Naval gun crews need something real to shoot at from ships without a flight deck. We supply practice targets to single customers, each with its own colours and scoring unit. We need an unarmed, propeller-driven aerial target drone with its own deck catapult. A target that is not hit comes down in the sea, is picked up and flies again.

Crews work in spray, on a moving deck, with no power or air at the launch station. Petrol is carried aboard. If the radio link fails, the engine must stop and the aircraft must come down by itself. All equipment must survive salt water. The nose must look forward freely for the customer's scoring unit, which we fit during the build.

This is a middle-priced product: hits are expected, but most aircraft return. We have metal, wood and plastics workshops, with outside suppliers for moulding, casting, forging, laminating, coating and electronics.

| Need | Target or limit |
|---|---|
| Volume | 60 aircraft a year, at most as many catapults |
| Aircraft, fuelled | 26 kg |
| Complete system | 220 kg |
| Span; aircraft length | 2.4 m; 2.5 m |
| Deck length, aircraft loaded | 8 m |
| Deck fixing | M12, rows 800 mm apart |
| Launch speed in still air | at least 1.1 times stall |
| Level speed; endurance | 35 m/s; 20 min |
| Scoring unit in the nose | 0.9 kg |
| Descent; afterwards | 8 m/s at most; floats when flooded |
| Hand force to make ready; to fire | 150 N; 120 N |
| Firing position | 0.7 m beyond the wing tip and behind the propeller |

# The design

**What the launch and the flight demand**

I budget 23 kg for the fuelled aircraft. The wing has 1.23 m². At a lift coefficient of 1.1, stall is √(2 × 226 / (1.225 × 1.23 × 1.1)) = 16.5 m/s. I aim to launch at 20 m/s.

At 35 m/s the dynamic pressure is 750 Pa. The wing can then pull (35/16.5)² = 4.5 g, which is its bending case in flight. With a drag coefficient of 0.046, drag is 42 N. That takes 1.5 kW, or 2.3 kW at the shaft with a 65% propeller.

**Free nose, tail round the propeller, energy by hand**

| Choice | Taken | Rejected, and why |
|---|---|---|
| Propeller | Pusher | Tractor: saves trim weight, but puts a 558 mm disc before the scoring unit |
| Tail | Two booms | Tailless: surfaces 417 mm behind the balance point, against 934 mm for this elevator |
| Power | 55 cc petrol | Electric: 2.3 kW for 20 min needs 4.3 kg of cells at 180 Wh/kg, before climb or reserve, and charging |
| Catapult | Elastic cords | Air: an 80 mm cylinder at 5 bar gives the mean 2.5 kN, but needs 20 litres of compressed air per shot |
| Large skins | Formed ABS | Glass laminate: lighter and stiffer, but laid up by hand, six skins per aircraft |

The booms stand 754 mm apart. Blade tips turn at 279 mm radius; the launch pins end 315 mm from the centreline, which leaves at least 36 mm. A steel plate of about 1 kg in the nose balances the engine. A scoring unit replaces it almost kilogram for kilogram.

**Getting 20 m/s from 3.9 m**

Three cords pull 1,250 N each at the latch and 430 N each after 3.9 m: 3 × 840 × 3.9 = 9.8 kJ. Climbing the 11° rail takes 0.3 kJ. Aircraft, 19 kg cradle and a third of the cords make 43.7 kg, so the frictionless speed is 20.9 m/s. I count on 20.

The cords stretch to 9.75 m. They run under the rail, round front sheaves and back to the cradle, so the rail beams need only 5.75 m. Each kilogram of cradle costs 200 J, hence welded aluminium. The rail does not move and is painted steel.

The buffer has 500 mm. It takes ½ × 19 × 20² = 3.8 kJ plus 0.57 kJ from the cords, so about 9 kN.

**Letting go without touching**

The aircraft sits 9° nose-up to the rail and leaves along it. The forks therefore open along the rail. They are 100 mm deep, and the booms' rear ends, which hang lowest, clear their bridges by 12 mm. Each fork is sized for 1,050 N, half the aircraft at 9.3 g. Sprung keepers hold 260 N by shape, against 150 N of thrust less weight.

A front prop carries the skids 664 mm above the beams. At its legs the blades sweep down to about 460 mm, so it must fall before they arrive. It folds forward as the cradle stops. Two dampers should take 290 J of its 325 J, an estimate to be tested.

**What each axis needs and has**

| Axis | Needed | Available |
|---|---|---|
| Aileron | 0.3 × 750 × 0.026 × 0.07 = 0.41 N m | 0.7 rated, 2.0 peak |
| Elevator half; rudder | 0.37; 0.30 N m | same servo |
| Parachute latch | 90 N × 0.3 × 14 mm = 0.38 N m | same servo |
| Throttle | carburettor spring, to be measured | same servo |
| Propeller | 2.3 kW | 3.3 kW, 4.5 N m at 7,100 rpm |
| Launch latch | 19 N m with friction | 68 N at 280 mm |
| Winch | 3,750 × 0.0445 / 8 / 0.25 = 83 N at the crank | 900 kg winch |

Servo arms and horns are both 26 mm, so the ratio is 1:1. At stall a rod carries 2.0/0.026 = 77 N; its ball links take 2.4 kN. The latch's track roller is rated 9 kN against 3.75 kN. Each cradle roller runs on two 6902 bearings.

**Pieces for sixty sets**

| Family | Material | Process and what it asks |
|---|---|---|
| Pod and wing skins | ABS, 2 and 1.2 mm | Vacuum formed and routed; halves split at the widest line |
| Frames, ribs, floors | Birch plywood | Laser; tenons locate the pod frames |
| Tail, control surfaces, boom sockets | PA12 | Sintered; control surfaces have powder vents |
| Spar tubes, booms | Aluminium 6061-T6 | Sawn tube |
| Wing joiners | Aluminium 7075-T6 | Sawn tube |
| Tank | HDPE | Rotomoulded; 20 mm outside radii |
| Cradle, forks, front prop | Aluminium 6061-T6; the prop's bent steady strips 5052-H32 | Sawn box and laser-cut plate, welded |
| Rail, stand | Steel S235 | Sawn, welded, capped, painted |
| Latch lever | Wear steel, 450 HB | Laser |
| Rollers, sheaves | Acetal | Turned |
| Keepers | Stainless 304 | Laser |
| Launch pins | Stainless 304 | Turned |

The main joiner, 22 × 2 mm, is the wing's hardest-worked tube in flight. At 4.5 g one wing lifts 508 N, centred 348 mm outside the keel: 177 N m. Over 577 mm³ that is 306 MPa, even if the rear joiner takes nothing. This is why it is 7075, which yields at about 500 MPa, and not 6061, at 276. Two other loads are not worked out yet. At launch each fork pushes 1,050 N at 289 mm outside the keel: up to 303 N m fore and aft, less the wing's own inertia, shared by both joiners. The parachute's bridle pulls on the main one. Thicker joiners or a slower-opening canopy may follow. Formed ABS is soft, so stringers back the pod seams, glass tape backs the leading edge and a tip spar carries the outer wing.

Engine, servos, radio, parachute, buffer, dampers, winch and cords are bought.

**Wires and fuel in a hull that floods**

The flight board lies in a gasketed box with sealed plugs. The pod drains through two holes. Servo leads run inside wings and booms. Slack of 230 mm in the pod and 340 mm in the boom housing lets plugs be mated before wings and booms slide home. Separate packs feed flight and ignition, and one two-pole switch opens both. A second processor stops the engine and then frees the parachute: on command when the link is lost, and by itself if the flight supply or the main processor fails.

Fuel is drawn through a weighted pick-up on a soft hose. The vent hose loops above the fuel so that it cannot siphon.

**Building and servicing**

Frames are bonded round the tank, equipment and engine go in, and belly and deck close the pod. Wings slide on the joiners and are bolted from inside through the parachute bay. Tail and booms follow, then propeller and parachute. At sea, the crew holds up the nose, draws the aircraft back over the keepers, one boom at a time, swings the prop up into the skid hooks and winches the cords. The tow bolts draw out between the rail beams, so cords are changed with the cradle in place.

**Check against the brief**

| Target | Verdict |
|---|---|
| 60 a year | Met in method: no process needs a larger series; price not costed |
| Aircraft 26 kg; system 220 kg | 23 and 190 kg estimated; to be weighed |
| Span, length | Met: 2.16 m, 2.26 m |
| Deck length | Met: 6.9 m from elevator to buffer |
| Deck fixing | Met: M12 sleeves, 800 mm apart |
| Launch speed | 1.2 times stall calculated; to be tested |
| 35 m/s | To be tested; propeller pitch speed is 0.356 × 118 = 42 m/s |
| 20 min | To be tested; full power at 0.9 kg/kWh burns 1.0 of 2.1 kg |
| Scoring unit | Met for mass: up to about 1 kg replaces trim; the unit needs its own battery and radio, as no lead is provided; the customer must confirm that it has them and can look through the closed, painted nose cap, or a lead and a window must be added |
| Descent | 7.2 m/s from 9 m² at a drag coefficient of 0.8; to be tested |
| Floating | About 2 kg reserve estimated; to be tested |
| Making ready | Not shown yet, to be measured: drawing the aircraft over both keepers at once would take 190 to 280 N, so it is seated one boom at a time, with 280 / 2 = 140 N at most, too near 150 N for an estimate, so the keepers may need flatter ramps; the pins meet the ramps 21 mm before their seats, so the aircraft turns by 21 / 754, or 1.6°, which takes 0.5 mm of the guides' 1 mm play; the winch needs 83 N before friction; two people lift the aircraft with 113 N each; starting the engine by hand is not estimated |
| Firing | 68 N square to the lever is 85 N along the lanyard, and about 110 N past the fairlead at a friction of 0.1; to be tested, with a pulley in place of the fairlead if it exceeds 120 N |
| Firing position | Met: 0.92 m outside the tip, 0.74 m behind the propeller's rearmost point |
| Link loss, salt water | To be tested; the software that commands the stop on link loss isn't in the model, and the 6902 and 6805 bearings must be ordered sealed and stainless |

Of these weak spots I accept only the fourth, as we fit the unit during the build; the first three must be cured:

- A shot without the aircraft would reach about 30 m/s, and about 9 kJ would meet a 5 kJ buffer. It is forbidden, but no interlock prevents it. A lock must hold the latched cradle until the launch pins lie in the forks, and it must not add to the firing pull.
- The buffer's first blow, which brings its rod up to speed, is estimated at 25 kN, but the model has only the 9 kN on the buffer's mount. Striker, nose beam and the cradle behind them must be worked out for the blow, or the buffer needs a softer head.
- If the front prop falls late, the propeller strikes it. Shots with a 23 kg dummy must first show its legs below 460 mm before the blades would arrive; if they are late, the dampers must yield at first and brake harder near the end, on horns checked for that force, because the 15 mm pads are meant for only 35 J.
- The nose cap is bonded, so the scoring unit cannot be changed at sea.

I have not yet put the latch lock or any late-braking dampers into the model that follows. I hold back its release until the lock is in, the buffer's blow and the joiners are worked out, and the prop's fall is proven.

design.py (build123d, millimetres) builds the pieces and their assembly, and ends with product, the parts list, where each made piece names the folder of its shop programs. Its other words: bodies: what moves as one, the first standing still; joins: how the copies of a body hold; joints: a tree, each at 0 in the pose drawn; stops: copies that meet at the end of a range; loops: pins that close a linkage; couples: gears, screws, belts and cables; followers: pushed along until they touch; springs: their two ends; cables: drawn only; order: each copy with the way it comes from, and how far; show: about six seconds of the product at work; stands: false if it is held, hung or bolted down; mounted: what a wall, door or bench holds; yearly: how many are made in a year; spec: the ratings, loads, sizes and flows of such a product; drives: what moves each axis; unit: two parts of one bought reducer or screw. Part 1 of 6:

FILE: design.py
"""Catapult-launched twin-boom aerial target, latched on the cradle of its elastic launcher."""

import math
from collections import namedtuple
from functools import cache

from build123d import *


LEFT, RIGHT = 1, -1
UPPER, LOWER = 1, -1
SIDES = (LEFT, RIGHT)
ON_Z = (Align.CENTER, Align.CENTER, Align.MIN)
UNDER_Z = (Align.CENTER, Align.CENTER, Align.MAX)

# ---------------------------------------------------------------- frames
# The aircraft's x runs forward from a datum at its nose, so every station is negative.
DATUM, CLIMB, POD_DROP = (1241, 0, 1785), 20, 2
RAIL_HEIGHT, RAIL_SLOPE = 627, 11
WING_Z, WING_DROOP = 30, 1.2
AIR = Pos(DATUM) * Rot(0, -CLIMB, 0)
POD = AIR * Rot(0, POD_DROP, 0)
WING = AIR * Pos(0, 0, WING_Z) * Rot(-WING_DROOP, 0, 0)
RAIL = Pos(0, 0, RAIL_HEIGHT) * Rot(0, -RAIL_SLOPE, 0)

# ---------------------------------------------------------------- pod
# station, half width, height above the seam, depth below it
POD_ROWS = [(-65, 54, 59, 56), (-110, 62, 70, 63), (-270, 88, 109, 84), (-450, 112, 137, 105), (-650, 128, 143, 120),
            (-900, 135, 131, 130), (-1150, 135, 119, 141), (-1290, 129, 111, 145), (-1420, 113, 97, 121),
            (-1530, 93, 82, 87), (-1630, 72, 66, 62)]
NOSE_X, NOSE_DOME, NOSE_SEAM, NOSE_SPIGOT, POD_END = -12, 66, -110, 20, -1630
POD_WALL = 2
BOND, SEAM, SKIRT = 0.12, 0.08, 10  # glue line; half the glue line between two shells; tool below the seam
LEDGE_Z, HATCH_GAP = 66, 1.2
FRONT_HATCH, CHUTE_HATCH = (-712, -272), (-1350, -905)
ENGINE_HATCH, ENGINE_LEDGE, ENGINE_RIM_T, ENGINE_SCREWS_X = (-1570, -1410), 52, 4, (-1562, -1418)  # way to the throttle servo and the ignition
PLY, PLY_THIN, FIREWALL_T, TENON_PLAY = 6, 4, 9, 0.2
SKIN_END = POD_END + FIREWALL_T + BOND  # the firewall caps the shells
FRAME_X = (FRONT_HATCH[1], FRONT_HATCH[0], CHUTE_HATCH[1], CHUTE_HATCH[0])  # a frame under each hatch seam
TRAY_Z, TRAY_HALF, TANK_FLOOR_Z, TANK_FLOOR_HALF, BAY_FLOOR_Z, SHELF_Z = -40, (64, 90), -101, 58, 20, 104
FLOOR_TENON_Y, SHELF_TENON_Y, TENON_W = 36, 20, 24
FRONT_KEEL_Y, FRONT_KEEL_Z, FRONT_KEEL_TENONS = 88, (-70, 48), (-45, 0)
REAR_KEEL_Y, REAR_KEEL_Z, REAR_KEEL_TENONS = 60, (-56, 56), (-36, 36)
RIM, GASKET_T, GASKET_GAP = 16, 3, 2
STRINGER, STRINGER_END = (8, 12), -1560  # width and depth of the strip behind each seam
DRAINS_X, DRAIN_D, LIMBER_R = (-700, -1280), 6, 13
COAMING_TOP = LEDGE_Z - 1.2
SILL_Z = COAMING_TOP + GASKET_GAP
HATCH_SCREWS_X, WELL_D, WELL_WALL = (-300, -684), 12, 1.5
FAIRING_X, FAIRING_Z, FAIRING_D, PITOT_D, PITOT_HOSE_X = -110, 85, 30, 4, -172
STATIC_AT, STATIC_HEAD, STATIC_STEM = (-542, 15), (8, 1.5), (3, 10)  # the static port, in the right side
ANTENNA_X, ANTENNA_BOOT, ANTENNA_TOP = -752, 187, 302
FILLER_X, FILLER_D, FILLER_TOP, FILLER_THREAD, FILLER_PITCH, FILLER_THREAD_L = -860, 30, 145, 24, 1.5, 14
CAP_D, CAP_H, CAP_EDGE, CAP_SEAL = 62, 12, 4, 1.2
FOIL_ROWS, FOIL_T, FOIL_GLUE = [(-48, -37, 38), (-270, -37, 50), (-470, -31, 54), (-670, -27, 51), (-872, -30, 40)], 0.3, 0.15  # station, lower and upper edge
SWITCH_X, SWITCH_ANGLE = -790, -28
TANK_X, TANK_SIZE, TANK_R, TANK_WALL, TANK_NECK = -955, (270, 150, 90), 20, 3, 28  # 2.9 litres
TANK_Z = TANK_FLOOR_Z + PLY + TANK_SIZE[2] / 2
TANK_STRAPS_X, STRAP_W, STRAP_T = (-945, -1045), 20, 1.5
CHOCK, CHOCK_Y, CHOCK_TENON_X, FLOOR_WINDOW = (45, 40), 44, 22, 28
CLUNK, CLUNK_X = (14, 12, 4), TANK_X - 10  # diameter, length and spigot
NIPPLE_Z, VENT_X, GROMMET_HOLE = 22, -770, 8
TRIM_T, TRIM_BOLTS = 6, [(-64, 10), (64, 10)]
HOSE_Z, HOSE_L, HOSE_WALL = 3, 60, 3.5
BATTERY_X, BATTERY, BATTERY_STRAPS = -398, (135, 45, 32), (-35, 35)
PACK_PLUG = (30, 16, 10)
BOX_X, BOX, BOX_WALL, BOX_PAD, BOX_RIM, LID_T, BOX_SEAL = -550, (136, 104, 56), 2.5, 6, (11, 7), 3, 4
BOX_PLUGS_Y, BOX_PLUG_Z = {"left servos": 11, "right servos": -11, "modules": -33, "power": 33}, 39  # in its rear wall
BOX_VENT = (12.5, 21.5, 0.35)  # the hole in the lid, and the diameter and thickness of the membrane over it
BOARD, BOARD_T, BOARD_HOLES, BOARD_Z, PLUG_H = (120, 84), 1.6, (110, 74), 10, 17
SERVO_HEADERS = [(-36, side * (3.5 + 7 * lane)) for lane in range(4) for side in SIDES]  # on the flight board
BOARD_PLUGS = {"battery": (-19, 26), "ignition in": (14, 27), "ignition out": (30, 27), "radio": (-4, -28), "gps": (12, -28), "airspeed": (28, -28)}
PLUG_PITCH = 5  # XT30
MODULES = {"radio": ((-668, -42), (60, 38, 16)), "gps": ((-668, 42), (44, 44, 12)), "airspeed": ((-302, 0), (26, 22, 12))}  # on the tray
IGNITION_X, IGNITION = -1560, (55, 32, 20)
CHUTE_X, CHUTE = -1152, (300, 140, 66)
CHUTE_LATCH_X, CHUTE_LATCH_TURN, CATCH_X, CATCH_BEARS = -985, 60, -944, (11, 17)  # the toe bears at these radii of the servo's arm
HATCH_SWING, HATCH_OFF, TONGUE, TONGUE_Z, TONGUE_PAD = 40, 150, (5, 40, 4), 94, 32
FLOAT = (135, 42, 151)

# ---------------------------------------------------------------- engine, on the pod's axis
MOUNT_D, MOUNT_H, MOUNT_STUD, MOUNT_GRID = 20, 15, 18, (80, 52)
ENGINE_X, LUG_T, CYLINDER_X, CARB_X, DRIVER_X = POD_END - MOUNT_H, 6, -52, -45, -138
EXHAUST_Y, EXHAUST_Z, EXHAUST_BOLTS = -42, 58, 32
PROP_HUB_D, PROP_HUB_T, PROP_PILOT, PROP_PCD, PROP_PITCH, PROP_POSE, PROP_WASHER_T = 46, 24, 10, 29, 356, 6, 4
PROP_ROWS = [(16, 26, 17), (45, 30, 12), (90, 43, 7.5), (140, 48, 6), (200, 42, 4.5), (255, 29, 3), (279, 12, 1.6)]  # radius, chord, thickness
THROTTLE_ROD, THROTTLE_TURN = 250, 75

# ---------------------------------------------------------------- wing
WING_APEX, WING_SWEEP, WING_TE = -822, 32, -1750
NOTCH = ((50, -1625), (200, WING_TE))  # the trailing edge runs forward to the engine
WING_TIP, TIP_CAP, TIP_SPIGOT = 1060, 18, 12
WING_DEPTH = {UPPER: (58, 19), LOWER: (34, 12)}  # from the chord plane, at the centre line and at the tip
SKIN = 1.2
SPAR_Z, MAIN_SPAR_X, REAR_SPAR_X, SPAR_WALL = 25, -1310, -1490, 1.4
MAIN_SPAR_D, REAR_SPAR_D, MAIN_JOINER_D, REAR_JOINER_D, JOINER_WALL, JOINER_L = 25, 18, 22, 15, 2, 900
LOOM_X, LOOM_Z, LOOM_D = -1522, 28, 12
TIP_SPAR_X, TIP_SPAR_Z, TIP_SPAR_TUBE = -1465, 14, (14, 1)
TAPE_REACH, TAPE_T = 14, 0.5  # inside the leading edge
WING_BOLT = (-1200, -13)  # x and z on the pod
SKID_X, SKID_Y, SKID_FOOT, SKID_T, SKID_LEG, SKID_BOLTS = -1157, 180, -56, 8, 32, 50
HOOK_BACK, HOOK_SLOT, HOOK_JAW, HOOK_REACH = 9, 18.5, 7, 5  # from the rest pin
AILERON_X, AILERON_Y, AILERON_L, AILERON_Z = -1680, 570, 375, 2
WING_FOIL = ((420, -1340, -1440), (WING_TIP, -1545, -1632))  # span, front edge, rear edge

# ---------------------------------------------------------------- booms and tail
BOOM_Y, BOOM_Z, BOOM_D, BOOM_WALL, BOOM_X, BOOM_CAP, CAP_ROUND = 377, 11, 55, 1, (-2156, -1545), 12, 3
HOUSING_D, COLLAR_D, COLLAR_X, HOUSING_SEAM, HOUSING_TAPER, HOUSING_PAD = 60, 70, (-1800, -1715), -1440, (-1335, -1215), 31
LAUNCH_PIN_X, LAUNCH_PIN_D = -1778, 12
TAIL_WALL, TAIL_LE, STAB_Z, STAB_HALF, STAB_END, CORNER_R = 1.2, -2050, 332, 13, 340, 14
FIN_ROOT, FIN_TOP = (32, -1888, 16), (STAB_Z, TAIL_LE - 2, 12)  # height, leading edge, half thickness
FIN_PEGS_X, FIN_PEG_D, STAB_SPARS_X, STAB_SPAR_D, STAB_SPAR_L, TAIL_LOOM_X = (-1960, -2060), 14, (-2067, -2172), 10, 736, -2108
ELEVATOR_X, ELEVATOR_L, ELEVATOR_POSE, ELEVATOR_LINK_Y = -2197, 338, 10, 198
RUDDER_X, RUDDER_Z, RUDDER_L, RUDDER_LINK_Z = -2192, 46, 275, 100
AILERON_LINK_Y, AILERON_SERVO_Z, AILERON_SERVO_TILT = 686, 8.5, -6
FLAP_CHORD, FLAP_R, FLAP_EDGE, COVE_R, COVE_LIP, HINGE_PIN_D, LUG_W, LUG_R, VENT_AT = 70, 8, 0.6, 9, 6, 3, 10, 5.5, -12.5
AILERON_LUGS, ELEVATOR_LUGS, RUDDER_LUGS = (35, 187, 340), (40, 165, 300), (22, 137, 252)
AILERON_THROW, ELEVATOR_THROW, RUDDER_THROW = 20, 25, 25
FLOAT_X, FLOAT_Z, FRONT_FLOAT_X = -1402, 31, -1215
LOOM_PLUG, BOOM_PLUG_Z = (8.6, 16, 30), BOOM_Z - 12  # bore, outside and length

# name: inner face, thickness
RIBS = {"Root rib": (138, PLY), "Skid rib": (SKID_Y + SKID_T / 2, PLY), "Inner boom rib": (BOOM_Y - HOUSING_PAD - PLY_THIN, PLY_THIN),
        "Outer boom rib": (BOOM_Y + HOUSING_PAD, PLY_THIN), "Bay rib": (AILERON_Y - 2 - PLY_THIN, PLY_THIN), "Servo rib": (760, PLY_THIN),
        "Aileron rib": (854, PLY_THIN), "Outer rib": (AILERON_Y + AILERON_L + 2, PLY_THIN)}
SPAR_ROOT, MAIN_SPAR_END, REAR_SPAR_END = RIBS["Root rib"][0], sum(RIBS["Bay rib"]) + 6, sum(RIBS["Servo rib"]) + 6

# ---------------------------------------------------------------- servo linkage: x forward, y along the servo's shaft, z along its arm
SERVO_CASE, SERVO_UP, SERVO_AXIS, SERVO_EARS, SERVO_EAR_T, SERVO_HOLES = (40.4, 20, 36.7), 10, 10.1, 54.5, 2.5, (49.5, 10)  # standard servo
SERVO_MID, SERVO_ARM_TOP = SERVO_AXIS - SERVO_CASE[0] / 2, 16.6
ARM, ARM_T, BALL_W, ROD_END_L, ROD_ENGAGE, SERVO_AHEAD = 26, 3, 8, 21, 9, 90
SERVO_Y, HORN_Y = BALL_W / 2 + SERVO_ARM_TOP, (BALL_W + ARM_T) / 2
HORN_BACK, HORN_BASE, HORN_BASE_T, HORN_SCREWS, HORN_HOLE = -12, (-36, -7, 11.5), 2.5, (-27, 7), 3.4
PUSH_ROD = SERVO_AHEAD - HORN_BACK
COVER_AT, COVER, COVER_Z, COVER_T, COVER_SCREWS, PILOT = (-10, 25), (80, 56), 10.2, 2.2, (70, 44), 2.2
POCKET_AT, POCKET = (-10, 24), (60.4, 49)

# ---------------------------------------------------------------- launcher: x up the rail, z from the top of its beams
# The cords pull 3.75 kN at the latch and 1.3 kN after 3.9 m: 9.8 kJ, which brings cradle and fuelled aircraft to 20 m/s, 1.2 times its stall.
# The buffer then stops the cradle in 0.5 m with about 9 kN. Its soft head first brings its rod up to speed, with a blow of 25 kN.
# A box section is its two sides and wall; a tube is diameter and wall.
STROKE, BRAKE, CORD_PULL, BUFFER_PUSH = 3900, 500, 1250, 9000
BEAM, BEAM_Y, BEAM_X = (90, 50, 2), 125, (-255, 5495)
BEAM_GAP = BEAM_Y - BEAM[1] / 2
TIE, TIES_X, CAP_T = (40, 25, 3), (-235, 295, 480, 1300, 2150, 3000, 4000), 3
TIE_Z = TIE[1] / 2 - BEAM[0]  # flush with the beams' undersides
HEAD, HEAD_HALF, HEADS_X, STAND_Y = (60, 50, 3), 115, (585, 3050, 4950), 88
BRACE, BRACE_FOOT_Z, RUNG, RUNGS_X = (35, 35, 2), 325, (25, 2), (1265, 1730, 2200, 2670)
POST, FOOT, FOOT_HALF, FEET_X, RUNNER_X = (50, 50, 3), (50, 80, 3), 450, (3020, 4885), (2975, 4930)
RUNNER_TOP, STRUT_Z, DECK_BOLTS, DECK_SLEEVE, LANYARD_EYE, FAIRLEAD = FOOT[1] + POST[1], (175, 1000), 800, (20, 3), (-320, 36), (14, 34, 20)
PLATE, SHEAVE_AT, SHEAVE_R, SHEAVE_AXLE_D, SPACER, CORD_D, CORD_PITCH = 6, (5330, -114), 90, 25, (28, 1.4), 20, 30
BEARINGS = {6902: (15, 28, 7, 19.2), 6805: (25, 37, 7, 28.8)}  # bore, outside, width and the inner ring's outside
ROLLER_BEARING, SHEAVE_BEARING, BEARING_PRESS, BEARING_SHOULDER = BEARINGS[6902], BEARINGS[6805], 0.06, 2.5
ANCHOR_AT, ANCHOR_R, ANCHOR_BACK, ANCHOR_BOLT, ANCHOR_OUT, ANCHOR_T, ROPE_D, CORD_KNOT_X = (460, -200), 30, 275, 16, 19.8, 4, 14, 520
ANCHOR_BORE, CORD_SAG = ANCHOR_BOLT + 0.25, (130, 95, 70)
CORD_DROOP = [(740, 0.22), (1300, 0.73), (1900, 1.03), (2540, 1), (3200, 0.7), (4300, 0.25), (5230, 0.02)]  # station and share of the sag
WINCH_AT, WINCH_PLATE, WINCH_SEAT_X = (3450, 45), (190, 12), 40
WINCH_BOLTS, WINCH_DRUM_Z, WINCH_CRANK_AT, WINCH_CRANK_R, WINCH_RATIO, LINE_D = (146, 74), 74, (49.3, 133.1), 250, 8, 7
BUFFER_D, BUFFER_L, BUFFER_HEAD, BUFFER_FLANGE, BUFFER_BOLTS = 63, 640, (63, 80), (110, 16), (84, 84)
BUFFER_PLATE, GUSSET, GUSSET_Y = (230, 145, 15), (120, 135), 104
REAR_STOP_Z, REAR_STOP, REAR_STOP_BORE, OVERTRAVEL = -45, (25, 35), 10.5, 3
CREW_AT = (-1300, 2000)  # on the deck
STOP_SLEEVE, LATCH_SLEEVE, LATCH_LUG_Y = (16, 2.5), (16, 1.8), 12.5
LATCH_AT, LATCH_REACH, LATCH_PIN_D, LATCH_T, LATCH_TURN, LATCH_HANDLE = (-190, -42), 55, 12, 10, 20, (310, -68, 20)
LATCH_ROLLER, LATCH_LINER = (32, 15), 14  # track roller NATR 12, and the outside of the pivot's bush
CLAW_UNDERCUT, CLAW_TIP, CLAW_RAMP, CLAW_TOP = 4, -7, 30, 37
BEARING_Y, SAFETY_AT, SAFETY_D, SAFETY_EYE, SAFETY_CLEAR = 6.25, (-48, -70), 8, 14, 27  # the safety pin is drawn out sideways under the beams

CHORD, CROSS_BEAM, WEB, LEG, STAY = (40, 40, 2), (40, 40, 4), (25, 25, 2), (20, 25, 2), (25, 20, 2)
CRADLE_Y, CRADLE_TOP, CRADLE_NOSE = 180, 100, 845
POSTS_X, POST_FOOT, LOWER_CHORD_Z, DIAGONAL_Z = (-195, 250, 625), -134, -92, (-57, 45)
TOP_CHORD_Z, CRADLE_IN, CRADLE_OUT = CRADLE_TOP - CHORD[1] / 2, CRADLE_Y - CHORD[0] / 2, CRADLE_Y + CHORD[0] / 2
CRADLE_TAIL, CHORD_UNDER = POSTS_X[0] - CHORD[0] / 2, CRADLE_TOP - CHORD[1]
KNEE, KNEE_T = (175, 44, 26), 20  # reach, drop and depth
STRIKER, STRUT_Y = (150, 36, 10), (135, 25)
ROLLER_D, ROLLER_FLANGE, ROLLER_W, ROLLER_BORE, ROLLER_SHIM, ROLLER_PLAY = 44, (56, 8.2), 37, ROLLER_BEARING[0], (18.5, 0.5), 0.55
ROLLERS_Z = (ROLLER_D / 2, -BEAM[0] - ROLLER_D / 2 - 1.2)
SHELF_HALF, ARM_FOOT, ARM_HEAD, ARM_BRACE_Z = 245, (-195, 220, 100), (12, -12), 288  # the post's head is measured from the launch pin
ARM_STAY_Z = 484  # a little low on the post, under the deep fork
ARM_GUSSET, ARM_GUSSET_T, ARM_GUSSET_BACK = (120, 135), 4, 17  # its toe's y and its height
ARM_STAY_FOOT, ARM_BRACE_FOOT, STRUT_FEET, STRUT_FOOT_T = (275, 225, 82), (150, 216, 76), ((52, 58), (32, 36)), 10
LASHING_UP, LASHING_TUBE = 86, (10, 1.8)  # a bolt in a welded sleeve, that far from each arm stay's foot
DOUBLER_X, DOUBLER = 375, (40, 30, 4)  # a plate under each pivot of the prop
# The aircraft leaves along the rail, 9 degrees below its booms. So the forks are open along the rail, and deep enough for the booms' ends to pass
# 12 mm above their bridges; their cheeks stand 6 mm off the pins' clips, for the welder. The sizes are measured from a launch pin.
FORK_T, FORK_INSIDE, FORK_DEPTH, FORK_SLOT, FORK_BRIDGE = 6, 84, 100, 13, (56, 10)
GUIDE_AT = (-18, 0)  # a button head on each inner cheek centres the aircraft; it is shimmed to 1 mm of play after welding
KEEPER_AT, KEEPER_T, KEEPER_ARM, KEEPER_BUSH, KEEPER_PIN_D, KEEPER_STOP = (-30, -6), 4, (60, 10), (5.3, 8, 4.5), 5, 34
KEEPER_NOSE, KEEPER_HOLD, KEEPER_RAMP, KEEPER_TURN = -2.2, 50, 15, 8  # the height of its nose, and the slopes behind and before it
KEEPER_SPRING, KEEPER_SPRING_Y = (1.8, 14, 12, 44, 60), 18  # wire, outside, coils, free and fitted length: it pulls 67 N
PROP_PIVOT, LEG_TOP, LEG_TIE_Z, REST_PIN_D, CHEEK_T, PIVOT_HOLE, STAY_HOLE, PIVOT_END = (390, 125), 505, 240, 12, 4, 10.3, 8.3, 14
STAY_PIVOT, STAY_FOOT_X, STAY_TIE_AT, STAY_BUSH, STOP_BLOCK_L = (-32, 488), -172, 95, (12, 1.8), 30
SHOE_OUT, SHOE_R, SHOE_L, SHOE_T, FOOT_LIFT = 42, 8, 70, 10, 2
STEADY, STEADY_TOP, STEADY_FOOT, STEADY_LAP = (20, 6), 455, (238, 236, 147), 45
PROP_HORN_Y, HEEL_R, HEEL_ANGLE, DAMPER_AT = 145.5, 70, 34, (-140, 42)
DAMPER_TUBE, DAMPER_ROD_D, DAMPER_EYE, DAMPER_PLAY = (22, 2, 330), 10, (18, 10), 0.3
TOW_AT, TOW_D, TOW_Y, LUG_PLATE, PAD_X, PAD_T = (675, -12), 12, 49, 8, 450, 15  # two short tow bolts, which draw out between the beams
TOW_BUSH_D, TOW_THREAD, TOW_DRILL = 22, 21, (10.2, 28)  # depth of the M12 threads; their drill, and its depth to the point


# ---------------------------------------------------------------- placing
def point(place, *at):
    """A point of a frame, in the frame above it."""
    return (place * Pos(*at)).position


def way(place, *along):
    return point(place, *along) - place.position


def seen(place, spot):
    """A point of the frame above, in this frame."""
    return (place.inverse() * Pos(spot)).position


def sided(place, side):
    """The place on the left, or its mirror image on the right."""
    if side == LEFT:
        return place
    plane, flip = Plane(place), lambda v: Vector(v.X, -v.Y, v.Z)
    return Plane(flip(plane.origin), x_dir=flip(plane.x_dir), z_dir=flip(plane.z_dir)).location


def pair(place):
    return [sided(place, side) for side in SIDES]


def flat_pair(place, thickness):
    """Both places of a plate that stands square to y."""
    return [place, Pos(0, -2 * place.position.Y + thickness, 0) * place]


def steps(first, last, count):
    return [first + (last - first) * k / count for k in range(count + 1)]


def sin(degrees):
    return math.sin(math.radians(degrees))


def cos(degrees):
    return math.cos(math.radians(degrees))


def tan(degrees):
    return math.tan(math.radians(degrees))


def slope(rise, run):
    return math.degrees(math.atan2(rise, run))


def block(xs, ys, zs):
    return Solid.make_box(xs[1] - xs[0], ys[1] - ys[0], zs[1] - zs[0], Plane((xs[0], ys[0], zs[0])))


def closed(*runs):
    """A wire through runs of points: a run of several is a curve, and straight lines link the runs."""
    edges = [Edge.make_spline(run, parameters=list(range(len(run)))) for run in runs if len(run) > 1]
    edges += [Edge.make_line(a[-1], b[0]) for a, b in zip(runs, runs[1:] + runs[:1]) if (a[-1] - b[0]).length > 1e-6]
    return Wire(edges)


TO_LEFT, TO_RIGHT, TO_FRONT, TO_REAR = Rot(-90, 0, 0), Rot(90, 0, 0), Rot(0, 90, 0), Rot(0, -90, 0)  # where z points
ACROSS = Plane.YZ.location  # a plate square to x


# ---------------------------------------------------------------- the pod's form
POD_CURVE = Edge.make_spline([Vector(*row[1:]) for row in POD_ROWS], parameters=[-row[0] for row in POD_ROWS]).geom_adaptor()


def pod_at(x, inset=0.0):
    """Half width, height and depth of the pod at a station, that far inside its surface."""
    first, centre = POD_ROWS[0], NOSE_X - NOSE_DOME
    if x > first[0]:
        full = math.sqrt(1 - ((first[0] - centre) / NOSE_DOME) ** 2)
        return [(size / full - inset) * math.sqrt(1 - ((x - centre) / (NOSE_DOME - inset)) ** 2) for size in first[1:]]
    here, behind = POD_CURVE.Value(-x).Coord(), POD_CURVE.Value(1 - x).Coord()
    return [a - inset * math.hypot(1, b - a) for a, b in zip(here, behind)]


def pod_side(x, z, inset=0.0):
    half, up, down = pod_at(x, inset)
    return half * math.sqrt(1 - (z / (up if z > 0 else down)) ** 2)


def half_ring(x, half, high):
    return [Vector(x, half * cos(a), high * sin(a)) for a in steps(0, 180, 14)]


def pod_ring(x, inset):
    half, up, down = pod_at(x, inset)
    return closed(half_ring(x, half, up), half_ring(x, -half, -down))


@cache
def pod_half(face, inset=0.0, span=(SKIN_END, NOSE_SEAM)):
    """The pod above or below its seam. With an inset it is the room inside, which runs on past the seam and the ends."""
    past, rings = SKIRT * bool(inset), []
    for x in steps(span[0] - past, span[1] + past, round((span[1] - span[0]) / 40)):
        half, up, down = pod_at(x, inset)
        skirt = [[Vector(x, side * (half + 0.1 * past), -face * past)] for side in (RIGHT, LEFT)] if past else []
        rings.append(closed(half_ring(x, half, up if face == UPPER else -down), *skirt))
    return Solid.make_loft(rings)


def hatch_room(span, gap=0.0, ledge=LEDGE_Z):
    return block((span[0] + gap, span[1] - gap), (-150, 150), (ledge + gap / 2, 200))


def frame_outline(x, thickness, inset=POD_WALL + BOND):
    half, up, down = map(min, pod_at(x - thickness / 2, inset), pod_at(x + thickness / 2, inset))
    flat = lambda run: [Vector(p.Y, p.Z) for p in run]
    return Face(closed(flat(half_ring(0, half, up)), flat(half_ring(0, -half, -down))))


def deck_outline(rear, front, z, inset):
    """The inside of the pod seen from above at a height, drawn in by a margin."""
    left = [Vector(x, pod_side(x, z, POD_WALL + BOND) - inset) for x in steps(rear, front, 10)]
    return Face(closed(left, [Vector(p.X, -p.Y) for p in left[::-1]]))


# ---------------------------------------------------------------- the wing's form
def wing_le(y):
    return WING_APEX - y * tan(WING_SWEEP)


def wing_te(y):
    (y0, x0), (y1, x1) = NOTCH
    return max(x1, x0 + (x1 - x0) * (y - y0) / (y1 - y0))


def wing_point(s, y, face):
    """NACA four-digit thickness, deeper above than below, with a blunt trailing edge; s is the root of the share of the chord."""
    root, tip = WING_DEPTH[face]
    full = 2.969 * s - 1.26 * s ** 2 - 3.516 * s ** 4 + 2.843 * s ** 6 - 1.036 * s ** 8
    return Vector(wing_le(y) + (wing_te(y) - wing_le(y)) * s * s, y, face * ((root + (tip - root) * y / WING_TIP) * full + FLAP_EDGE * s * s))


def wing_z(x, y, face):
    share = (x - wing_le(y)) / (wing_te(y) - wing_le(y))
    return wing_point(math.sqrt(min(max(share, 0), 1)), y, face).Z


def wing_run(y, face, inset=0.0):
    """Points of one face from the leading edge to the trailing edge, that far inside the surface."""
    run = []
    for s in steps(0, 1, 18):
        here = wing_point(s, y, face)
        normal = (wing_point(s + 1e-4, y, face) - wing_point(s - 1e-4, y, face)).cross(here - wing_point(s, y - 0.1, face)).normalized() * -face
        run.append(here - Vector(normal.X, 0, normal.Z) * (inset / (normal.X ** 2 + normal.Z ** 2)))
    return run


@cache
def wing_half(face, inset=0.0):
    """The left wing above or below its chord plane. With an inset it is the room inside, which runs on past the seam and the tip."""
    rings = []
    for y in (NOTCH[0][0], NOTCH[1][0], WING_TIP + SKIRT * bool(inset)):
        run = wing_run(y, face, inset)
        beyond = run[-1] + (run[-1] - run[-2]).normalized() * 25
        skirt = [[beyond], [Vector(beyond.X - 8, y, -face * SKIRT)], [Vector(run[0].X + 1, y, -face * SKIRT)]] if inset else [[Vector(run[-1].X, y, 0)]]
        rings.append(closed(run, *skirt))
    return Solid.make_loft(rings, ruled=True)


def wing_section(y, inset=0.0, count=19):
    return closed(wing_run(y, UPPER, inset)[:count], wing_run(y, LOWER, inset)[:count][::-1])


def root_edge(face):
    """Where a skin meets the side of the pod, seen from above."""
    edge = []
    for x in steps(wing_le(0) - 20, POD_END - 30, 16):
        y = POD_ROWS[5][1]
        for _ in range(4):
            spots = [seen(POD, point(WING, x, y, wing_z(x, y, face) - face * deep)) for deep in (0, 2 * SKIN)]
            y += max(pod_side(max(p.X, SKIN_END + 4), p.Z) - p.Y for p in spots) + 0.7
        edge.append(Vector(x, y))
    return edge


def housing_r(x):
    thick, nose = HOUSING_TAPER
    return HOUSING_D / 2 * (1 - 0.8 * (max(x - thick, 0) / (nose - thick)) ** 2)


def boom_slot(face):
    """The cut that lets the boom's housing through a skin, from the collar round its nose and back."""
    axis, least = seen(WING, point(AIR, 0, BOOM_Y, BOOM_Z)), 6

    def half_width(x):
        over = min(face * (wing_z(x, axis.Y + side * 20, face) - axis.Z) for side in SIDES) - SKIN - 0.4
        return math.sqrt(max((housing_r(x) + 0.7) ** 2 - max(over, 0) ** 2, 0))

    collar, wide = COLLAR_X[1] + 5, COLLAR_D / 2 + 0.8
    nose = next(x for x in range(HOUSING_TAPER[1], collar, -1) if half_width(x) > least)
    left = [Vector(x, axis.Y + half_width(x)) for x in (nose + (collar - nose) * t * t for t in steps(0.1, 1, 9)[::-1])]
    right = [Vector(p.X, 2 * axis.Y - p.Y) for p in left[::-1]]
    corners = [[Vector(x, axis.Y + side * wide)] for x, side in ((collar, RIGHT), (WING_TE - 20, RIGHT), (WING_TE - 20, LEFT), (collar, LEFT))]
    return Face(closed(left, [Vector(nose + 9, axis.Y + least - 1)], [Vector(nose + 9, axis.Y - least + 1)], right, *corners))


def chord_plane_z(y):
    return WING_Z - y * tan(WING_DROOP)


# ---------------------------------------------------------------- the tail's form
def tail_run(le, hinge, half, at_hinge=FLAP_R):
    """Station and half thickness: an elliptic nose, then a curve that falls to the control surface."""
    thick = lambda u: half * math.sqrt(1 - (1 - u / 0.4) ** 2) if u < 0.4 else half - (half - at_hinge) * ((u - 0.4) / 0.6) ** 3
    return [(le + (hinge - le) * s * s, thick(s * s)) for s in steps(0, 1, 12)]


def tail_section(plane, le, hinge, half, wall=0.0):
    run = tail_run(le - 1.5 * wall, hinge, half - wall, FLAP_R - wall)
    return Face(closed([plane.from_local_coords(p) for p in [(x, -h) for x, h in run[:0:-1]] + run]))


# ---------------------------------------------------------------- linkages
Link = namedtuple("Link", "name frame hand tilt pose length hinge far")


def surface_link(name, hinge, along, servo_up, hand, tilt=0, pose=0):
    """The link of a control surface: hinge is the surface's frame at neutral, along the rod's place on its span."""
    frame = hinge * Pos(SERVO_AHEAD, along, servo_up)
    far = hinge * Rot(0, pose, 0) * Pos(HORN_BACK, along, ARM)
    ball = seen(frame, far.position)
    reach = math.hypot(ball.X, ball.Z)
    turn = slope(ball.X, ball.Z) + math.degrees(math.acos((ARM ** 2 + reach ** 2 - PUSH_ROD ** 2) / (2 * ARM * reach)))
    return Link(name, frame, hand, tilt, turn, PUSH_ROD, hinge * Rot(0, pose, 0), far)


def both_links(link):
    return [Link(f"{word} {link.name}", sided(link.frame, side), link.hand * side, link.tilt, link.pose, link.length, sided(link.hinge, side), sided(link.far, side))
            for word, side in (("left", LEFT), ("right", RIGHT))]


AILERON_HINGE = WING * Pos(AILERON_X, AILERON_Y, AILERON_Z) * Rot(0, -slope(AILERON_Z, FLAP_CHORD), 0)
ELEVATOR_HINGE = AIR * Pos(ELEVATOR_X, 0, STAB_Z)
RUDDER_HINGE = AIR * Pos(RUDDER_X, BOOM_Y, RUDDER_Z) * TO_LEFT
ENGINE = POD * Pos(ENGINE_X, 0, 0)
THROTTLE_Y = REAR_KEEL_Y + COVER_Z
THROTTLE_HINGE = ENGINE * Pos(CARB_X, THROTTLE_Y, 0) * Plane((0, 0, 0), x_dir=(-1, 0, 0), z_dir=(0, -1, 0)).location
AILERON_LINK = surface_link("aileron", AILERON_HINGE, AILERON_LINK_Y - AILERON_Y, AILERON_SERVO_Z - AILERON_Z * (1 + SERVO_AHEAD / FLAP_CHORD), LEFT, AILERON_SERVO_TILT + 2)
ELEVATOR_LINK = surface_link("elevator", ELEVATOR_HINGE, ELEVATOR_LINK_Y, 0, LEFT, pose=ELEVATOR_POSE)
RUDDER_LINK = surface_link("rudder", RUDDER_HINGE, RUDDER_Z - RUDDER_LINK_Z, 0, RIGHT)
THROTTLE_LINK = Link("throttle", THROTTLE_HINGE * Pos(-THROTTLE_ROD, 0, 0), RIGHT, 0, 0, THROTTLE_ROD, THROTTLE_HINGE, THROTTLE_HINGE * Pos(0, 0, ARM))
SURFACE_LINKS = both_links(AILERON_LINK) + both_links(ELEVATOR_LINK) + both_links(RUDDER_LINK)
LINKS = SURFACE_LINKS + [THROTTLE_LINK]
CHUTE_SERVO = POD * Pos(CHUTE_LATCH_X, 0, BAY_FLOOR_Z + PLY) * Rot(0, 0, 90)


def on_cover(link, place=Location()):
    return link.frame * Rot(0, link.tilt, 0) * sided(place, link.hand)


def servo_of(link):
    return on_cover(link, Pos(0, SERVO_Y, 0) * TO_RIGHT)


def arm_of(link):
    return link.frame * Rot(0, link.pose, 0) * sided(Pos(0, SERVO_Y, 0) * TO_RIGHT * Rot(0, 0, 90), link.hand)


def balls_of(link):
    """The frames of both balls; in each, y points to the arm or horn that carries it."""
    carried = [link.hand, link.hand if link in SURFACE_LINKS else -link.hand]
    places = [link.frame * Rot(0, link.pose, 0) * Pos(0, 0, ARM), link.far]
    return [place * Rot(0, 0, 0 if hand == LEFT else 180) for place, hand in zip(places, carried)]


def rod_of(link, end=0):
    """The frame of one rod end; -z points along the rod."""
    near, far = [ball.position for ball in balls_of(link)][::1 - 2 * end]
    return Plane(near, x_dir=way(link.frame, 0, 1, 0).cross(near - far), z_dir=near - far).location


def horn_of(link):
    return link.far * Pos(-HORN_BACK, link.hand * HORN_Y, FLAP_R - ARM)


def grid(size, at=(0, 0)):
    return [(at[0] + sx * size[0] / 2, at[1] + sy * size[1] / 2) for sx in (-1, 1) for sy in (-1, 1)]


@cache
def servo_seat():
    """The frame that a servo cover is screwed to."""
    with BuildPart() as seat:
        with Locations((*COVER_AT, 0.5)):
            Box(COVER[0] + 6, COVER[1] + 6, 20, align=ON_Z)
    return seat.part


@cache
def servo_pocket():
    with BuildPart() as pocket:
        with Locations((*POCKET_AT, -COVER_Z - 0.2)):
            Box(*POCKET, 2 * COVER_Z + 1, align=ON_Z)
        with BuildSketch(Plane.XY.offset(COVER_Z)):
            with Locations(COVER_AT):
                RectangleRounded(COVER[0] + 0.8, COVER[1] + 0.8, 4.4)
        extrude(amount=12)
        with Locations(*[(x, y, COVER_Z - 10.5) for x, y in grid(COVER_SCREWS, COVER_AT)]):
            Cylinder(PILOT / 2, 11, align=ON_Z)
    return pocket.part


def in_host(shape, link, host):
    """A shape of the servo's frame, brought into the frame of the piece that holds the servo."""
    return host.inverse() * on_cover(link) * (shape if link.hand == LEFT else mirror_of(shape))


def mirror_of(shape):
    return shape.mirror(Plane.XZ)


# ================================================================ pod skins
def pod_shell(face, span=(SKIN_END, NOSE_SEAM)):
    with BuildPart() as shell:
        add(pod_half(face, 0, span))
        add(pod_half(face, POD_WALL, span), mode=Mode.SUBTRACT)
        split(bisect_by=Plane.XY.offset(face * SEAM), keep=Keep.TOP if face == UPPER else Keep.BOTTOM)
    return shell.part


def on_pod(x, z):
    """A point of the aircraft's side view, in the pod's."""
    spot = seen(POD, point(AIR, x, 0, z))
    return spot.X, spot.Z


SWITCH = Pos(SWITCH_X, pod_at(SWITCH_X)[0] * cos(SWITCH_ANGLE), pod_at(SWITCH_X)[2] * sin(SWITCH_ANGLE)) * Rot(SWITCH_ANGLE - 93, 0, 0)
BELLY_BORES = [(*on_pod(MAIN_SPAR_X, SPAR_Z), MAIN_JOINER_D + 0.5), (*on_pod(REAR_SPAR_X, SPAR_Z), REAR_JOINER_D + 0.5),
               (*on_pod(LOOM_X, LOOM_Z), LOOM_D), (*WING_BOLT, 12.5)]  # x, z and diameter, through both sides
SWITCH_HOLE = 12.5
right_side = lambda dx, dz: Vector(STATIC_AT[0] + dx, -pod_side(STATIC_AT[0] + dx, STATIC_AT[1] + dz), STATIC_AT[1] + dz)
STATIC = Plane(right_side(0, 0), z_dir=(right_side(1, 0) - right_side(-1, 0)).cross(right_side(0, 1) - right_side(0, -1))).location
STATIC_HOLE = STATIC_STEM[0] + 0.2
DECK_BORES = [(PITOT_HOSE_X, 6), (ANTENNA_X, 13), (FILLER_X, FILLER_D + 0.4)]  # the filler neck is sealed into its bore


def make_pod_belly():
    with BuildPart() as belly:
        add(pod_shell(LOWER))
        for x, z, d in BELLY_BORES:
            with Locations(Pos(x, 0, z) * TO_LEFT):
                Cylinder(d / 2, 300, mode=Mode.SUBTRACT)
        with Locations(SWITCH):
            Cylinder(SWITCH_HOLE / 2, 20, mode=Mode.SUBTRACT)
        with Locations((VENT_X, 0, -pod_at(VENT_X)[2])):
            Cylinder(GROMMET_HOLE / 2, 20, mode=Mode.SUBTRACT)  # tank vent
        with Locations(*[(x, 0, -pod_at(x)[2]) for x in DRAINS_X]):
            Cylinder(DRAIN_D / 2, 20, mode=Mode.SUBTRACT)  # drains
    return belly.part


def make_pod_deck():
    with BuildPart() as deck:
        add(pod_shell(UPPER))
        add([hatch_room(FRONT_HATCH), hatch_room(CHUTE_HATCH), hatch_room(ENGINE_HATCH, 0, ENGINE_LEDGE)], mode=Mode.SUBTRACT)
        for x, d in DECK_BORES:
            with Locations((x, 0, LEDGE_Z)):
                Cylinder(d / 2, 100, align=ON_Z, mode=Mode.SUBTRACT)
        with Locations(STATIC):
            Cylinder(STATIC_HOLE / 2, 20, mode=Mode.SUBTRACT)
    return deck.part


def hatch_skin(span, ledge=LEDGE_Z):
    with BuildPart() as hatch:
        add(pod_shell(UPPER, (span[0] - 10, span[1] + 10)))
        add(hatch_room(span, HATCH_GAP, ledge), mode=Mode.INTERSECT)
    return hatch.part


def make_front_hatch():
    with BuildPart() as hatch:
        add(hatch_skin(FRONT_HATCH))
        with Locations(*[(x, 0, LEDGE_Z) for x in HATCH_SCREWS_X]):
            Cylinder(WELL_D / 2 - WELL_WALL, 100, align=ON_Z, mode=Mode.SUBTRACT)  # way to the screws
    return hatch.part


def make_parachute_hatch():
    return hatch_skin(CHUTE_HATCH)


ENGINE_SCREWS = [Pos(x, 0, pod_at(x)[1]) * Rot(0, slope(pod_at(x - 1)[1] - pod_at(x + 1)[1], 2), 0) for x in ENGINE_SCREWS_X]


def make_engine_hatch():
    with BuildPart() as hatch:
        add(hatch_skin(ENGINE_HATCH, ENGINE_LEDGE))
        with Locations(*ENGINE_SCREWS):
            Cylinder(1.6, 4 * POD_WALL, mode=Mode.SUBTRACT)
    return hatch.part


def make_engine_rim():
    """It is bonded under the deck, and the engine hatch lies on it."""
    (rear, front), under = ENGINE_HATCH, POD_WALL + BOND
    with BuildPart() as rim:
        add(pod_half(UPPER, under, (rear - 10, front + 10)))
        add(pod_half(UPPER, under + ENGINE_RIM_T, (rear - 20, front + 20)), mode=Mode.SUBTRACT)
        add(hatch_room((rear - 10, front + 10), 0, ENGINE_LEDGE - 10), mode=Mode.INTERSECT)
        add(hatch_room((rear + RIM, front - RIM), 0, ENGINE_LEDGE + 12), mode=Mode.SUBTRACT)
        with Locations(*[place * Pos(0, 0, -under - 1) for place in ENGINE_SCREWS]):
            Cylinder(4, 8, align=UNDER_Z)
        with Locations(*ENGINE_SCREWS):
            Cylinder(PILOT / 2, 14, align=UNDER_Z, mode=Mode.SUBTRACT)
    return rim.part


def nose_loft(inset, rear):
    dome = [NOSE_X - inset - (NOSE_DOME - inset) * (1 - cos(a)) for a in steps(4, 74, 10)]
    return Solid.make_loft([pod_ring(x, inset) for x in dome + steps(dome[-1], rear, round((dome[-1] - rear) / 9))[1:]])


def make_nose_cap():
    front, rear = NOSE_SEAM + 2 * SEAM, NOSE_SEAM - NOSE_SPIGOT
    with BuildPart() as cap:
        add(nose_loft(0, front))
        add(nose_loft(POD_WALL, front + 3), mode=Mode.SUBTRACT)
        add(Solid.make_loft([pod_ring(x, POD_WALL + BOND) for x in steps(rear, front + 1, 2)]))  # spigot
        add(Solid.make_loft([pod_ring(x, 2 * POD_WALL + BOND) for x in steps(rear - 1, front + 4, 2)]), mode=Mode.SUBTRACT)
    return cap.part


def make_pitot_fairing():
    radius, length = FAIRING_D / 2, 113
    with BuildPart() as fairing:
        with Locations(Pos(FAIRING_X, 0, FAIRING_Z) * TO_REAR):
            Cylinder(radius, length, align=ON_Z)
        fillet(fairing.edges().filter_by(GeomType.CIRCLE).sort_by(Axis.X)[-1], radius / 2)
        add(Solid.make_loft([pod_ring(x, -FOIL_GLUE) for x in steps(FAIRING_X - length - 10, FAIRING_X + 10, 6)]), mode=Mode.SUBTRACT)
        with Locations(Pos(FAIRING_X, 0, FAIRING_Z + 6) * TO_REAR):
            Cylinder(PITOT_D / 2 + 0.05, 30, align=ON_Z, mode=Mode.SUBTRACT)
        add(block((PITOT_HOSE_X - 8, FAIRING_X - 28), (-5, 5), (FAIRING_Z - radius, FAIRING_Z + 11)), mode=Mode.SUBTRACT)  # room for the hose
    return fairing.part


def make_pod_foil_left():
    edges = Edge.make_spline([Vector(row) for row in FOIL_ROWS], parameters=steps(0, 1, len(FOIL_ROWS) - 1)).geom_adaptor()

    def arc(share, inset):
        x, low, high = edges.Value(share).Coord()
        return [Vector(x, pod_side(x, z, inset), z) for z in steps(low, high, 6)]

    with BuildPart() as foil:
        loft([Face(closed(arc(t ** 1.6, -FOIL_GLUE), arc(t ** 1.6, -FOIL_GLUE - FOIL_T)[::-1])) for t in steps(0, 1, 26)])
    return foil.part


def make_pod_foil_right():
    with BuildPart() as foil:
        add(mirror_of(make_pod_foil_left()))
        with Locations(STATIC):
            Cylinder(STATIC_HOLE / 2, 20, mode=Mode.SUBTRACT)
    return foil.part


# ================================================================ pod structure
def mortise(y, z, wide, high):
    with Locations((y, z)):
        Rectangle(wide + TENON_PLAY, high + TENON_PLAY, mode=Mode.SUBTRACT)


def window(ys, zs, radius=10):
    with Locations((sum(ys) / 2, sum(zs) / 2)):
        RectangleRounded(ys[1] - ys[0], zs[1] - zs[0], radius, mode=Mode.SUBTRACT)


def tenons(rear, front, places, wide=TENON_W):
    """Tenons through the frames at both ends of a plate."""
    with Locations(*[(x, y) for x in (rear, front) for y in places]):
        Rectangle(PLY, wide)


def span_between(rear, front):
    return rear + PLY / 2, front - PLY / 2


def stringer_edge(x):
    return min(pod_side(x, face * STRINGER[1] / 2, POD_WALL + BOND) for face in (UPPER, LOWER))


def pod_frame(x):
    """A frame's outline, notched for the stringers and, at the bottom, for the bilge water."""
    add(frame_outline(x, PLY))
    edge = min(stringer_edge(x + end * PLY / 2) for end in (-1, 1))
    for side in SIDES:
        mortise(side * edge, 0, 2 * STRINGER[0], STRINGER[1])
    with Locations((0, -pod_at(x, POD_WALL)[2])):
        Circle(LIMBER_R, mode=Mode.SUBTRACT)


def make_seam_stringer():
    """It lies behind the seam; belly and deck are both bonded to it."""
    edge = [Vector(x, stringer_edge(x)) for x in steps(STRINGER_END, FRAME_X[0] + PLY / 2, 32)]
    with BuildPart() as stringer:
        with BuildSketch():
            add(Face(closed(edge, [spot - Vector(0, STRINGER[0]) for spot in edge[::-1]])))
        extrude(amount=STRINGER[1], dir=(0, 0, 1))
    return stringer.part


def make_nose_frame():
    with BuildPart() as frame:
        with BuildSketch():
            pod_frame(FRAME_X[0])
            window((-48, 48), (-18, 56), 24)
            with Locations(*TRIM_BOLTS):
                Circle(2.75, mode=Mode.SUBTRACT)
            for side in SIDES:
                mortise(side * FLOOR_TENON_Y, TRAY_Z + PLY / 2, TENON_W, PLY)
        extrude(amount=PLY)
    return frame.part


def make_trim_weight():
    """It balances the pusher engine: the centre of gravity comes to 26% of the mean chord with a full tank, and to 29% dry."""
    with BuildPart() as weight:
        with BuildSketch():
            add(frame_outline(FRAME_X[0] + (PLY + TRIM_T) / 2, TRIM_T, 6))
            Circle(12, mode=Mode.SUBTRACT)  # pitot hose
            with Locations(*TRIM_BOLTS):
                Circle(2.75, mode=Mode.SUBTRACT)
        extrude(amount=TRIM_T)
    return weight.part

def make_tray_frame():
    with BuildPart() as frame:
        with BuildSketch():
            pod_frame(FRAME_X[1])
            window((-86, 86), (-22, 56), 24)
            window((-62, 62), (-84, -52), 15)
            for side in SIDES:
                mortise(side * FLOOR_TENON_Y, TRAY_Z + PLY / 2, TENON_W, PLY)
                mortise(side * FLOOR_TENON_Y, TANK_FLOOR_Z + PLY / 2, TENON_W, PLY)
                mortise(side * SHELF_TENON_Y, SHELF_Z + PLY / 2, TENON_W, PLY)
        extrude(amount=PLY)
    return frame.part


def make_tank_frame():
    with BuildPart() as frame:
        with BuildSketch():
            pod_frame(FRAME_X[2])
            window((-TANK_SIZE[1] / 2 - 3, TANK_SIZE[1] / 2 + 3), (TANK_FLOOR_Z - 0.1, BAY_FLOOR_Z - 8), 12)
            window((-62, 62), (38, 90), 24)
            for side in SIDES:
                mortise(side * FLOOR_TENON_Y, BAY_FLOOR_Z + PLY / 2, TENON_W, PLY)
                mortise(side * SHELF_TENON_Y, SHELF_Z + PLY / 2, TENON_W, PLY)
                for z in FRONT_KEEL_TENONS:
                    mortise(side * (FRONT_KEEL_Y + PLY / 2), z, PLY, TENON_W)
        extrude(amount=PLY)
    return frame.part


def make_spar_frame():
    with BuildPart() as frame:
        with BuildSketch():
            pod_frame(FRAME_X[3])
            window((-50, 50), (-86, BAY_FLOOR_Z - 8), 16)
            window((-32, 32), (38, 72), 14)
            window((-TONGUE[1] / 2 - 0.5, TONGUE[1] / 2 + 0.5), (TONGUE_Z - TONGUE[2] - 2, TONGUE_Z + 0.5), 0.3)
            for side in SIDES:
                mortise(side * FLOOR_TENON_Y, BAY_FLOOR_Z + PLY / 2, TENON_W, PLY)
                mortise(side * FLOOR_TENON_Y, TANK_FLOOR_Z + PLY / 2, TENON_W, PLY)
                for z in FRONT_KEEL_TENONS:
                    mortise(side * (FRONT_KEEL_Y + PLY / 2), z, PLY, TENON_W)
                for z in REAR_KEEL_TENONS:
                    mortise(side * (REAR_KEEL_Y + PLY / 2), z, PLY, TENON_W)
        extrude(amount=PLY)
    return frame.part


FIREWALL_HOLES = {"fuel": (14, -46, 6), "spark": (0, 47, 18), "pickup": (-14, -45, 10)}  # the plug cap and the pickup's plug pass these
LEAD_D = {"spark": 5, "pickup": 2.4}


def make_firewall():
    with BuildPart() as wall:
        with BuildSketch():
            add(frame_outline(SKIN_END, 0, 0))
            with GridLocations(*MOUNT_GRID, 2, 2):
                Circle(3.3, mode=Mode.SUBTRACT)
            with Locations((THROTTLE_Y - ARM + 2.5, 0)):
                SlotOverall(13, 7, mode=Mode.SUBTRACT)  # throttle rod
            for y, z, d in FIREWALL_HOLES.values():
                with Locations((y, z)):
                    Circle(d / 2, mode=Mode.SUBTRACT)
            for side in SIDES:
                mortise(side * (REAR_KEEL_Y + PLY / 2), 0, PLY + TENON_PLAY, TENON_W)
        extrude(amount=FIREWALL_T)
    return wall.part


def make_equipment_tray():
    rear, front = span_between(FRAME_X[1], FRAME_X[0])
    with BuildPart() as tray:
        with BuildSketch():
            Polygon((rear, -TRAY_HALF[1]), (front, -TRAY_HALF[0]), (front, TRAY_HALF[0]), (rear, TRAY_HALF[1]), align=None)
            tenons(FRAME_X[1], FRAME_X[0], (-FLOOR_TENON_Y, FLOOR_TENON_Y))
            with Locations(*[(BATTERY_X + x, side * (BATTERY[1] + 2)) for x in BATTERY_STRAPS for side in SIDES]):
                Rectangle(STRAP_W + 2, 5, mode=Mode.SUBTRACT)
        extrude(amount=PLY)
    return tray.part


CHOCKS = [(TANK_X + end * TANK_SIZE[0] / 2, end) for end in (-1, 1)]  # an end wall of the tank, and the way out from it


def make_tank_floor():
    rear, front = span_between(FRAME_X[3], FRAME_X[1])
    with BuildPart() as floor:
        with BuildSketch():
            with Locations(((rear + front) / 2, 0)):
                Rectangle(front - rear, 2 * TANK_FLOOR_HALF)
            tenons(FRAME_X[3], FRAME_X[1], (-FLOOR_TENON_Y, FLOOR_TENON_Y))
            window((rear + 30, CHOCKS[0][0] - 10), (-FLOOR_WINDOW, FLOOR_WINDOW), 20)
            window((CHOCKS[1][0], front - 20), (-FLOOR_WINDOW, FLOOR_WINDOW), 20)
            for x, out in CHOCKS:
                for side in SIDES:
                    mortise(x + out * CHOCK_TENON_X, side * (CHOCK_Y + PLY / 2), TENON_W, PLY)
        extrude(amount=PLY)
    return floor.part


def make_tank_chock():
    """Two at each end of the tank take its 240 N at the launch."""
    long, high = CHOCK
    with BuildPart() as chock:
        with BuildSketch():
            Polygon((0, 0), (long, 0), (long, PLY), (8, high), (0, high), align=None)
            with Locations((CHOCK_TENON_X, -PLY / 2)):
                Rectangle(TENON_W, PLY)
        extrude(amount=PLY)
    return chock.part


def make_bay_floor():
    rear, front = span_between(FRAME_X[3], FRAME_X[2])
    with BuildPart() as floor:
        with BuildSketch():
            with Locations(((rear + front) / 2, 0)):
                Rectangle(front - rear, 2 * FRONT_KEEL_Y - TENON_PLAY)
            tenons(FRAME_X[3], FRAME_X[2], (-FLOOR_TENON_Y, FLOOR_TENON_Y))
            window((WING_BOLT[0] - 70, WING_BOLT[0] + 90), (-62, 62), 20)  # hand hole to the wing bolts
            with Locations((CHUTE_LATCH_X, SERVO_MID)):
                Rectangle(SERVO_CASE[1] + 0.5, SERVO_CASE[0] + 0.5, mode=Mode.SUBTRACT)
                with GridLocations(*SERVO_HOLES[::-1], 2, 2):
                    Circle(PILOT / 2, mode=Mode.SUBTRACT)
        extrude(amount=PLY)
    return floor.part


def make_filler_shelf():
    rear, front = span_between(FRAME_X[2], FRAME_X[1])
    with BuildPart() as shelf:
        with BuildSketch():
            with Locations(((rear + front) / 2, 0)):
                Rectangle(front - rear, 2 * SHELF_TENON_Y + TENON_W + 12)
            tenons(FRAME_X[2], FRAME_X[1], (-SHELF_TENON_Y, SHELF_TENON_Y))
            for x, d in ((FILLER_X, FILLER_D + 0.3), (ANTENNA_X, 12.3)):
                with Locations((x, 0)):
                    Circle(d / 2, mode=Mode.SUBTRACT)
        extrude(amount=PLY)
    return shelf.part


def make_front_keel():
    rear, front = span_between(FRAME_X[3], FRAME_X[2])
    with BuildPart() as keel:
        with BuildSketch():
            with Locations(((rear + front) / 2, sum(FRONT_KEEL_Z) / 2)):
                Rectangle(front - rear, FRONT_KEEL_Z[1] - FRONT_KEEL_Z[0])
            tenons(FRAME_X[3], FRAME_X[2], FRONT_KEEL_TENONS)
            for x in (front - 70, front - 190):
                window((x - 48, x + 48), (FRONT_KEEL_Z[0] + 18, BAY_FLOOR_Z - 12), 20)
            for at, d in ((on_pod(MAIN_SPAR_X, SPAR_Z), MAIN_JOINER_D + 0.2), (WING_BOLT, 6.6)):
                with Locations(at):
                    Circle(d / 2, mode=Mode.SUBTRACT)
        extrude(amount=PLY)
    return keel.part
